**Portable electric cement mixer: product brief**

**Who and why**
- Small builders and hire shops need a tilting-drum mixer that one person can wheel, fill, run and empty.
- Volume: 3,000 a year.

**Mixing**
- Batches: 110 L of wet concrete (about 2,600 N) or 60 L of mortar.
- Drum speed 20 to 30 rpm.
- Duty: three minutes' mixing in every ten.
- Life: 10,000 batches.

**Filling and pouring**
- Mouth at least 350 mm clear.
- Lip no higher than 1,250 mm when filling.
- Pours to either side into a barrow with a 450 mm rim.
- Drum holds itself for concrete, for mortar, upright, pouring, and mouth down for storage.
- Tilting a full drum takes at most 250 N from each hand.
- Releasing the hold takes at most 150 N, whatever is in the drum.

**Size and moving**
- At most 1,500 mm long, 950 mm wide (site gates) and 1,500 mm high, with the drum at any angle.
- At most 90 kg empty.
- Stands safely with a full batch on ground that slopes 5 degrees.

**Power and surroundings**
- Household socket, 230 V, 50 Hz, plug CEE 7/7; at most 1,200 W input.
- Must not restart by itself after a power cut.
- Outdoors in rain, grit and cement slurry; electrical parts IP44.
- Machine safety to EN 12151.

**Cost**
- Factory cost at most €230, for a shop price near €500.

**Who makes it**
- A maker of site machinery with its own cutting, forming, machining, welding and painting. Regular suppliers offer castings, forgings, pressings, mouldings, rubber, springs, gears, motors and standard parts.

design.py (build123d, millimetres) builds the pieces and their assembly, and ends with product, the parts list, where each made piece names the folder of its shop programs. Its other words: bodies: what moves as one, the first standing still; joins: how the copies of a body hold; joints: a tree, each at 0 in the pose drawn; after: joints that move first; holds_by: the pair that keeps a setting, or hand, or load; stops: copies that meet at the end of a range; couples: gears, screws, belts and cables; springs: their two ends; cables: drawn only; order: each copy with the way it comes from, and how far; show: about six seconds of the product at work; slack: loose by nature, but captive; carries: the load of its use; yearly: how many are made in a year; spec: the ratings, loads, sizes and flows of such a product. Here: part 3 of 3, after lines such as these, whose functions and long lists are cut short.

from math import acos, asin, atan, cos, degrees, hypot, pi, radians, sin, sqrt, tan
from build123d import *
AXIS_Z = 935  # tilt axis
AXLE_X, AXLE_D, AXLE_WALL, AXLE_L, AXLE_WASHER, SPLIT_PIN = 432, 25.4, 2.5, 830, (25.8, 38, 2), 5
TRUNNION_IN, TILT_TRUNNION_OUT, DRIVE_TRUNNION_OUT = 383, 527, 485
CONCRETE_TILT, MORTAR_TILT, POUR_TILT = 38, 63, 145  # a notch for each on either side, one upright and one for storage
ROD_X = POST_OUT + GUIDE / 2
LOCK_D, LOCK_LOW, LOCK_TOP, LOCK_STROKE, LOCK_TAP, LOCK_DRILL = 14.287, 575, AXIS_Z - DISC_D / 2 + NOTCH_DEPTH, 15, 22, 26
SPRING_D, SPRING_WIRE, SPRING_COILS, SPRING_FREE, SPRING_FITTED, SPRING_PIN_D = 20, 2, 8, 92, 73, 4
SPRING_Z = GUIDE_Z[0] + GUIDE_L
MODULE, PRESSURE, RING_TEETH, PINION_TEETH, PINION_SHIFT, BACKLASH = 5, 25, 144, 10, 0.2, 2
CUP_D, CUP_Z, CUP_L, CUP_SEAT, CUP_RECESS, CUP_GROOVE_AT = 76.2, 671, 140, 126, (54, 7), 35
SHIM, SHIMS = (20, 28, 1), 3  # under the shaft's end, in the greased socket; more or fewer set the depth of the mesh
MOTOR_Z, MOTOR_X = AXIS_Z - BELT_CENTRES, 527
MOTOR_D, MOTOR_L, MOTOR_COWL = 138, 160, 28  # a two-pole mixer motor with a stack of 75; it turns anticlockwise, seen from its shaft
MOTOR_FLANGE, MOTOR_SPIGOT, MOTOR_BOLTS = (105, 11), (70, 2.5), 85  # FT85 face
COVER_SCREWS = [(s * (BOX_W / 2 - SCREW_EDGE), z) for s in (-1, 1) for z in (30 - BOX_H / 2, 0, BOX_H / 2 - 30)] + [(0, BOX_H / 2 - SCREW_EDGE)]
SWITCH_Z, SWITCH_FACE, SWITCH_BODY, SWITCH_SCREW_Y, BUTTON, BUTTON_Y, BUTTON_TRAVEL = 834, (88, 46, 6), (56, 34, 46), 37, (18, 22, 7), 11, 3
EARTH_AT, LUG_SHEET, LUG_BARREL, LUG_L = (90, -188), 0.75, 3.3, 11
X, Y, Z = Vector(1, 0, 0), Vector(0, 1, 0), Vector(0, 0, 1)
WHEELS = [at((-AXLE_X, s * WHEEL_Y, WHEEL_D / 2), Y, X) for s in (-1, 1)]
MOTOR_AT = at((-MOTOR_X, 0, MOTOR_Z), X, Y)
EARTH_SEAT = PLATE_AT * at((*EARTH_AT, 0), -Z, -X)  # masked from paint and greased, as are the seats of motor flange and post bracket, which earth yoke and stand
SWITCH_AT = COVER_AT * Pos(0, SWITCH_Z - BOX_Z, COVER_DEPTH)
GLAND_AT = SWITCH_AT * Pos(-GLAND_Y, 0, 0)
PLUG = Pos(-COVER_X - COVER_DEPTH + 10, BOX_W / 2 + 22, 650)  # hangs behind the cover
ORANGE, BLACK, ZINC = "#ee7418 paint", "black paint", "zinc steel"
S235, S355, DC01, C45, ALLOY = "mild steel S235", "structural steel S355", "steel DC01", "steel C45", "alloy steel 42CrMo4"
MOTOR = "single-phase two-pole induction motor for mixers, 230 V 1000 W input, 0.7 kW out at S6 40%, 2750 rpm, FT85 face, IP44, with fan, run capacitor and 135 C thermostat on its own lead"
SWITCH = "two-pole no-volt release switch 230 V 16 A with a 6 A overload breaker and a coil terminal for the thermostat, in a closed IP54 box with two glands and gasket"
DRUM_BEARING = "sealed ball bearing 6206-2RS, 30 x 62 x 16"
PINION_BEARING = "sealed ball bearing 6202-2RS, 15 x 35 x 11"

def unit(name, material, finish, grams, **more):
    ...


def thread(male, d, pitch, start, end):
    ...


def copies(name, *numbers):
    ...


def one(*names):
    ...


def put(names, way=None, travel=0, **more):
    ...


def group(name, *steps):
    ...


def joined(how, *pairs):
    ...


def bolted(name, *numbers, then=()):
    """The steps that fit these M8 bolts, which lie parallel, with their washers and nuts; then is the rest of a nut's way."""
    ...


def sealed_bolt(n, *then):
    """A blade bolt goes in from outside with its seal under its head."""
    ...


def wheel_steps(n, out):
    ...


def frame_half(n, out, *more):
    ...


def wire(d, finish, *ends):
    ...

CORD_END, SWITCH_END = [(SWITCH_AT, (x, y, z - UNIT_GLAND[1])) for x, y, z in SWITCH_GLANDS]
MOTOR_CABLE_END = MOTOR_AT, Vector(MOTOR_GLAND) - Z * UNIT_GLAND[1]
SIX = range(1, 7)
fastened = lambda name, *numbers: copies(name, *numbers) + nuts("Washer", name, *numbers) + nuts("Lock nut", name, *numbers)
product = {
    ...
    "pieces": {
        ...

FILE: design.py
        "Drum bearing inner ring": unit(DRUM_BEARING, "bearing steel 100Cr6", "steel", 70),
        "Drum bearing outer ring": unit(DRUM_BEARING, "bearing steel 100Cr6", "steel", 130),
        "Drive bearing inner ring": unit(PINION_BEARING, "bearing steel 100Cr6", "steel", 15),
        "Drive bearing outer ring": unit(PINION_BEARING, "bearing steel 100Cr6", "steel", 30),
        "Lip seal": unit("rotary shaft seal 40 x 62 x 7, type AS, nbr", "rubber", "black rubber", 27),

        "Mesh shim": unit("shim ring 20 x 28 x 1, steel, DIN 988", "steel strip, cold rolled", "steel", 2.4),
        "Earth lug": unit("crimp ring terminal M5, bare, 0.5-1.5 mm2", "copper", "tin", 0.5),
        "Earth spring washer": unit("spring lock washer M5, DIN 127 B, 5.1 x 9.2 x 1.2", "spring steel", ZINC, 0.4),
        **{name: unit("spring lock washer M6, DIN 127 B, 6.1 x 11.8 x 1.6", "spring steel", ZINC, 1) for name in ("Motor spring washer", "Ring spring washer")},
        "Shaft washer": unit("spring lock washer M12, DIN 127 B, 12.2 x 21.1 x 2.5", "spring steel", ZINC, 4),
        "Pipe plug": unit("ribbed insert plug for round tube 42.4 x 3.6, soft TPE", "TPE", "black plastic", 7),
        "Sealing washer": unit("bonded seal M8, 8.7 x 14 x 1, nitrile, 400 bar", "zinc steel", ZINC, 0.6),
        "Key": unit("parallel key DIN6885 A 5 x 5 x 32, steel C45", C45, "bright steel", 5),
        "Belt": unit("multi-rib belt 10 PJ 737", "rubber", "black rubber", 65, flexible=True),
        "Motor": unit(MOTOR, "aluminium", "black paint", 7000, threads=[thread(False, 6, 1, p.position, p.position - Z * MOTOR_FLANGE[1]) for p in PolarLocations(MOTOR_BOLTS / 2, 4, 45)]),
        "Motor shaft": unit(MOTOR, C45, "steel", 160),
        "Switch": unit(SWITCH, "PA6 V0", "black plastic", 140),
        "Start button": unit(SWITCH, "PA6 V0", "green plastic", 2),
        "Stop button": unit(SWITCH, "PA6 V0", "red plastic", 2),
        "Gland nut": unit("hex lock nut M16x1.5, 19 across flats, 2.8 high", "brass", "nickel", 3, threads=[thread(False, 16, 1.5, (0, 0, 0), (0, 0, 2.8))]),
        "Mains plug": unit("splashproof European mains plug CEE 7/7, 16 A, IP44, on a short cord 3 x 1.5 mm2", "PVC", "black plastic", 80),
    },

    "bodies": {
        "frame": one("Post"),
        "yoke": one("Yoke boss", "Drive trunnion", "Tilt trunnion", "Trunnion circlip", "Pinion guard", "Guard side", "Handwheel hub", "Index disc", "Spoke cross", "Handwheel rim",
                    "Drum shaft", "Bearing spacer", "Drum shaft circlip", "Shaft washer", "Shaft bolt")
        + [f"{name}-{n}" for name in ("Yoke arm", "Yoke neck", "Guard screw", "Guard nut", "Drum bearing inner ring", "Drive bearing outer ring") for n in (1, 2)]
        + copies("Guard screw", 3, 4) + copies("Guard nut", 3, 4) + fastened("Pivot bolt", 3) + copies("Pipe plug", 1, 2, 3) + copies("Mesh shim", *range(1, SHIMS + 1)),
        "drum": one("Lower drum", "Bearing cup", "Hub cone", "Ring gear", "Drum gasket", "Upper drum", "Mouth ring", "Outer spacer", "Bore circlip", "Lip seal") + copies("Blade", 1, 2) + copies("Drum bearing outer ring", 1, 2)
        + [f"{name}-{n}" for name in ("Ring screw", "Ring spring washer", "Gasket stop washer", "Sealing washer") for n in SIX] + fastened("Blade bolt", *SIX),
        "drive": one("Drive shaft", "Pinion", "Pinion pin", "Key", "Large pulley", "Pulley circlip") + copies("Drive bearing inner ring", 1, 2),
        "rotor": one("Motor shaft", "Small pulley", "Set screw"),
        "lock": one("Lock bolt", "Spring seat pin", "Pedal rod", "Rod nut", "Pedal"),
        "near wheel": one("Wheel centre-1", "Wheel tyre-1"),
        "far wheel": one("Wheel centre-2", "Wheel tyre-2"),
        "start button": one("Start button"),
        "stop button": one("Stop button"),
        "plug": one("Mains plug"),
    },
    "joins": [  # the welds are MIG fillets; each weldment is coated whole, before other parts go on it
        *[j for n in (1, 2) for j in joined(
            "weld", f"Cross tube-{n} + Post-{n}", f"Frame flange-{n} + Cross tube-{n}", f"Brace-{n} + Post-{n}", f"Brace-{n} + Cross tube-{n}", f"Strut-{n} + Axle socket", f"Strut-{n} + Axle",
            f"Rod guide-{n} + Post-2", f"Pivot stub-{n} + Pivot sleeve-{n}", f"Yoke arm-{n} + Yoke boss", f"Yoke neck-{n} + Yoke arm-{n}")],
        *joined("weld", "Foot + Leg", "Pedal stop + Leg", "Pedal + Pedal rod", "Motor flange + Pivot sleeve", "Drive trunnion + Yoke neck-1", "Tilt trunnion + Yoke neck-2", "Index disc + Handwheel hub",
                "Spoke cross + Handwheel hub", "Handwheel rim + Spoke cross", "Bearing cup + Lower drum", "Hub cone + Bearing cup", "Hub cone + Lower drum", "Mouth ring + Upper drum", "Post bracket + End plate"),
        *[j for n in (1, 2) for j in joined(
            "press", f"Drum bearing inner ring-{n} + Drum shaft", f"Drum bearing outer ring-{n} + Bearing cup", f"Drive bearing inner ring-{n} + Drive shaft", f"Drive bearing outer ring-{n} + Drive trunnion")],
        *joined("press", "Lip seal + Bearing cup", "Pinion pin + Pinion", "Pinion pin + Drive shaft", "Spring seat pin + Lock bolt",
                "Pipe plug-1 + Yoke arm-1", "Pipe plug-2 + Yoke arm-2", "Pipe plug-3 + Tilt trunnion"),
        *joined("snap", "Trunnion circlip + Drive trunnion", "Drum shaft circlip + Drum shaft", "Pulley circlip + Drive shaft", "Bore circlip + Bearing cup"),  # sprung into their grooves with pliers
    ],
    "joints": [
        {"name": "pedal", "type": "slide", "on": "frame", "moves": "lock", "at": [ROD_X, 0, SPRING_Z], "axis": [0, 0, -1], "range": [0, LOCK_STROKE]},
        {"name": "tilt", "type": "hinge", "on": "frame", "moves": "yoke", "at": [0, 0, AXIS_Z], "axis": [1, 0, 0], "after": {"pedal": LOCK_STROKE}, "holds_by": one("Lock bolt", "Index disc")},
        {"name": "drum", "type": "hinge", "on": "yoke", "moves": "drum", "at": [0, 0, CUP_Z], "axis": [0, 0, 1]},
        {"name": "drive", "type": "hinge", "on": "yoke", "moves": "drive", "at": [-TRUNNION_IN, 0, AXIS_Z], "axis": [1, 0, 0]},  # the belt holds it as the yoke tilts, so the drum turns by a fourteenth of the tilt
        {"name": "motor", "type": "hinge", "on": "frame", "moves": "rotor", "at": [-MOTOR_X, 0, MOTOR_Z], "axis": [1, 0, 0]},
        *[{"name": name, "type": "hinge", "on": "frame", "moves": name, "at": list(place.position), "axis": [0, 1, 0]} for name, place in zip(("near wheel", "far wheel"), WHEELS)],
        *[{"name": name, "type": "slide", "on": "frame", "moves": f"{name} button", "at": list(SWITCH_AT.position), "axis": [1, 0, 0], "range": [0, BUTTON_TRAVEL]} for name in ("start", "stop")],
        {"name": "plug", "type": "ball", "on": "frame", "moves": "plug", "at": list(PLUG.position + Z * 62), "axis": [0, 0, 1], "range": [-10, 10], "slack": True},  # it hangs free on its cord
    ],
    "stops": [{"joint": "pedal", "at": 0, "between": one("Lock bolt", "Index disc")}, {"joint": "pedal", "at": LOCK_STROKE, "between": one("Pedal", "Pedal stop")}],
    "couples": [
        {"follows": "drive", "drive": "motor", "between": one("Large pulley", "Small pulley"), "belt": "Belt-1"},
        {"follows": "drum", "drive": "drive", "ratio": PINION_TEETH / RING_TEETH, "between": one("Ring gear", "Pinion")},
    ],
    "springs": [{"copy": "Lock spring-1", "from": ["frame", [ROD_X, 0, SPRING_Z]], "to": ["lock", [ROD_X, 0, SPRING_Z + SPRING_FITTED]]}],
    "cables": [  # live cores keep their sheath until they are inside the closed boxes of switch and motor
        wire(8.4, "black rubber", (PLUG, (0, 0, 62), Z), (GLAND_AT, (-38, -12, 36), Z - Y * 3), (GLAND_AT, (0, 0, 25), X), (GLAND_AT, (0, 0, -50), X), (*CORD_END, -X)),  # H07RN-F 3 G 1.5
        # 4 G 1: live, neutral, earth, and the thermostat's lead to the switch's coil, so that a trip drops the switch out; its loop, for lifting the cover off, lies behind the terminal box
        wire(8.4, "black rubber", (*SWITCH_END, X), (SWITCH_AT, (60, 8, -85), -Y), (SWITCH_AT, (92, -5, -48), -X), (SWITCH_AT, (62, -22, -14), Y), (*MOTOR_CABLE_END, X)),
        wire(2.8, "green plastic", (MOTOR_AT, (0, -MOTOR_D / 2, -2 * MOTOR_FLANGE[1]), -Z), (EARTH_SEAT, (LUG_L, 0, LUG_BARREL / 2), Y)),  # green and yellow, from the motor's earth screw to the plate's stud, under the belt's bracket
    ],
    "order": [
        frame_half(1, -X), put("@frame half 1"),
        frame_half(2, X, put("Rod guide-1, Rod guide-2", X, 30)), put("@frame half 2", X, 30), *bolted("Flange bolt", 1, 2, 3),
        group("axle frame", put("Axle socket"), put("Strut-1", -Y, 30), put("Strut-2", Y, 30), put("Axle", -Z, 30)), put("@axle frame", -X, 80), *bolted("Long bolt", 1, 2),
        *wheel_steps(1, -Y), *wheel_steps(2, Y),
        group("leg", put("Leg"), put("Foot", -Z, 30), put("Pedal stop", X, 30),
              group("pedal", put("Pedal rod"), put("Pedal", X, 30), put("Rod nut", Z, 40)), put("@pedal", Z, 420)),
        put("@leg", path=[[0, 0, -10], [70, 0, 0]]), *bolted("Long bolt", 3, 4),
        put("Lock spring", X, 30), put("Lock bolt", Z, 280), put("Spring seat pin", Y, 30),  # the bolt is screwed on to the rod, which sets its stroke, and locked by the nut
        group("yoke",
              put("Yoke boss"), put("Yoke arm-1", -X, 30), put("Yoke arm-2", X, 30), put("Yoke neck-2", X, 60), put("Tilt trunnion", Z, 40),
              group("drive head", put("Yoke neck-1"), put("Drive trunnion", Z, 40)), put("@drive head", -X, 60),  # its bearing seats are bored once these two are welded
              *[put(f"Pipe plug-{n}", path=[[0, 0, 15], [inward, 0, 0]]) for n, inward in ((1, 60), (2, -60))], put("Pipe plug-3", X, 15),
              put("Pinion guard", -X, 190, turn={"at": [0, 0, AXIS_Z], "axis": [1, 0, 0], "angle": 31}), put("Guard screw-1, Guard screw-2", -X, 15), put("Guard nut-1, Guard nut-2", X, 35),
              group("drive shaft", put("Drive shaft"), put("Drive bearing inner ring-1, Drive bearing outer ring-1", X, 55)), put("@drive shaft", X, 150),  # pressed in by the outer ring
              put("Drive bearing inner ring-2, Drive bearing outer ring-2", -X, 65), put("Pinion", X, 45), put("Pinion pin", -Y, 35),
              put("Guard side", -Y, 110), put("Guard screw-3, Guard screw-4", -Y, 15), put("Guard nut-3, Guard nut-4", path=[[0, 12, 0], [70, 0, 0]]),  # it would bar the way to the pinion's pin
              group("drive pivot", put("Pivot sleeve-1"), put("Pivot stub-1", -Z, 30), put("Motor flange", -X, 20)), put("@drive pivot", -X, 110), put("Trunnion circlip", -X, 60),
              group("tilt pivot", put("Pivot sleeve-2"), put("Pivot stub-2", -Z, 30)), put("@tilt pivot", X, 110)),
        put("@yoke", Z, 420), *bolted("Pivot bolt", 1, 2),
        group("handwheel", put("Handwheel hub"), put("Index disc", -X, 20), put("Spoke cross", X, 20), put("Handwheel rim", X, 30)), put("@handwheel", X, 70), *bolted("Pivot bolt", 3),
        group("drum",
              put("Lower drum"), put("Bearing cup", Z, 30), put("Hub cone", Z, 130),  # welded in a jig that holds the cup square and true to the flange
              group("hub", put("Drum shaft"), put("Drum bearing inner ring-1, Drum bearing outer ring-1", Z, 90), put("Bearing spacer", Z, 90), put("Outer spacer", Z, 90),
                    put("Drum bearing inner ring-2, Drum bearing outer ring-2", Z, 30), put("Drum shaft circlip", Z, 10)),
              put("@hub", -Z, 140), put("Bore circlip", -Z, 125), put("Lip seal", -Z, 115),  # the hub is pressed in by its lower outer ring
              put("Blade-1", X + Z, 30), put("Blade-2", Z - X, 30), *[step for n in (1, 2, 3, 4) for step in sealed_bolt(n)],
              put("Drum gasket", Z, 280), put(copies("Gasket stop washer", *SIX), Z, 10),
              group("upper drum", put("Upper drum"), put("Mouth ring", Z, 30)), put("@upper drum", Z, 300), put("Ring gear", -Z, 420),
              put(copies("Ring spring washer", *SIX), Z, 10), put(copies("Ring screw", *SIX), Z, 20),
              *sealed_bolt(5, Y * 50, X * 150, Z * 150), *sealed_bolt(6, Y * -50, X * -150, Z * 150)),
        *[put(f"Mesh shim-{n + 1}", Z, 90) for n in range(SHIMS)], put("@drum", Z, 450), put("Shaft washer", -Z, 25), put("Shaft bolt", -Z, 50),
        group("end plate", put("End plate"), put("Post bracket", X, 30)), put("@end plate", -X, 70), *bolted("Short bolt", 1, 2), *bolted("Long bolt", 5),
        put("Key", Z, 10), put("Large pulley", -X, 50), put("Pulley circlip", -X, 10),
        group("motor", put("Motor, Motor shaft"), put("Small pulley", X, 45), put("Set screw", Y, 10),  # it goes in with thread-locking compound
              put("Motor bracket", X, 40), put(copies("Motor spring washer", 1, 2, 3, 4), X, 5), put(copies("Motor bolt", 1, 2, 3, 4), X, 15)),
        put("@motor", -X, 60), *bolted("Short bolt", 3, 4, 5, 6),
        put("Belt", in_place="wound"),  # an endless belt, looped on with the motor slid up its slots and then tensioned
        group("cover", put("Cover"), put("Switch, Start button, Stop button", -X, 65), put("Switch screw-1, Switch screw-2", -X, 20), put("Cable gland", -X, 15), put("Gland nut", X, 15)),
        put("Mains plug", Y, 30),  # its cord is led through the gland and wired while the cover is still off
        put("Earth screw", X, 15), *[put(name, -X, 12) for name in ("Earth lug", "Earth spring washer", "Earth nut")],
        put("@cover", -X, 230), put(copies("Cover screw", *range(1, len(COVER_SCREWS) + 1)), X, 16),
    ],
    "show": [
        {"move": {"start": BUTTON_TRAVEL}, "seconds": 0.2},
        {"move": {"start": 0, "pedal": LOCK_STROKE}, "seconds": 0.4},
        {"move": {"tilt": CONCRETE_TILT, "motor": 6000}, "seconds": 1, "steady": True},
        {"move": {"pedal": 0, "motor": 8000}, "seconds": 0.3, "steady": True},
        {"move": {"motor": 28000}, "seconds": 1.8, "steady": True},
        {"move": {"pedal": LOCK_STROKE, "motor": 30000}, "seconds": 0.3, "steady": True},
        {"move": {"tilt": POUR_TILT, "motor": 48000}, "seconds": 1.7, "steady": True},
        {"move": {"pedal": 0, "motor": 51000}, "seconds": 0.3, "steady": True},
    ],
    "carries": [{"on": ["Lower drum-1"], "newtons": 3000}],
    "spec": {"size": [1310, AXLE_L, 1300], "grams": 81000, "volts": 230, "watts": 1000, "ip": 44, "rpm": 2750, "use": "outdoor, wet", "loads": [{"joint": "drum", "newton_metres": 200}]},
}
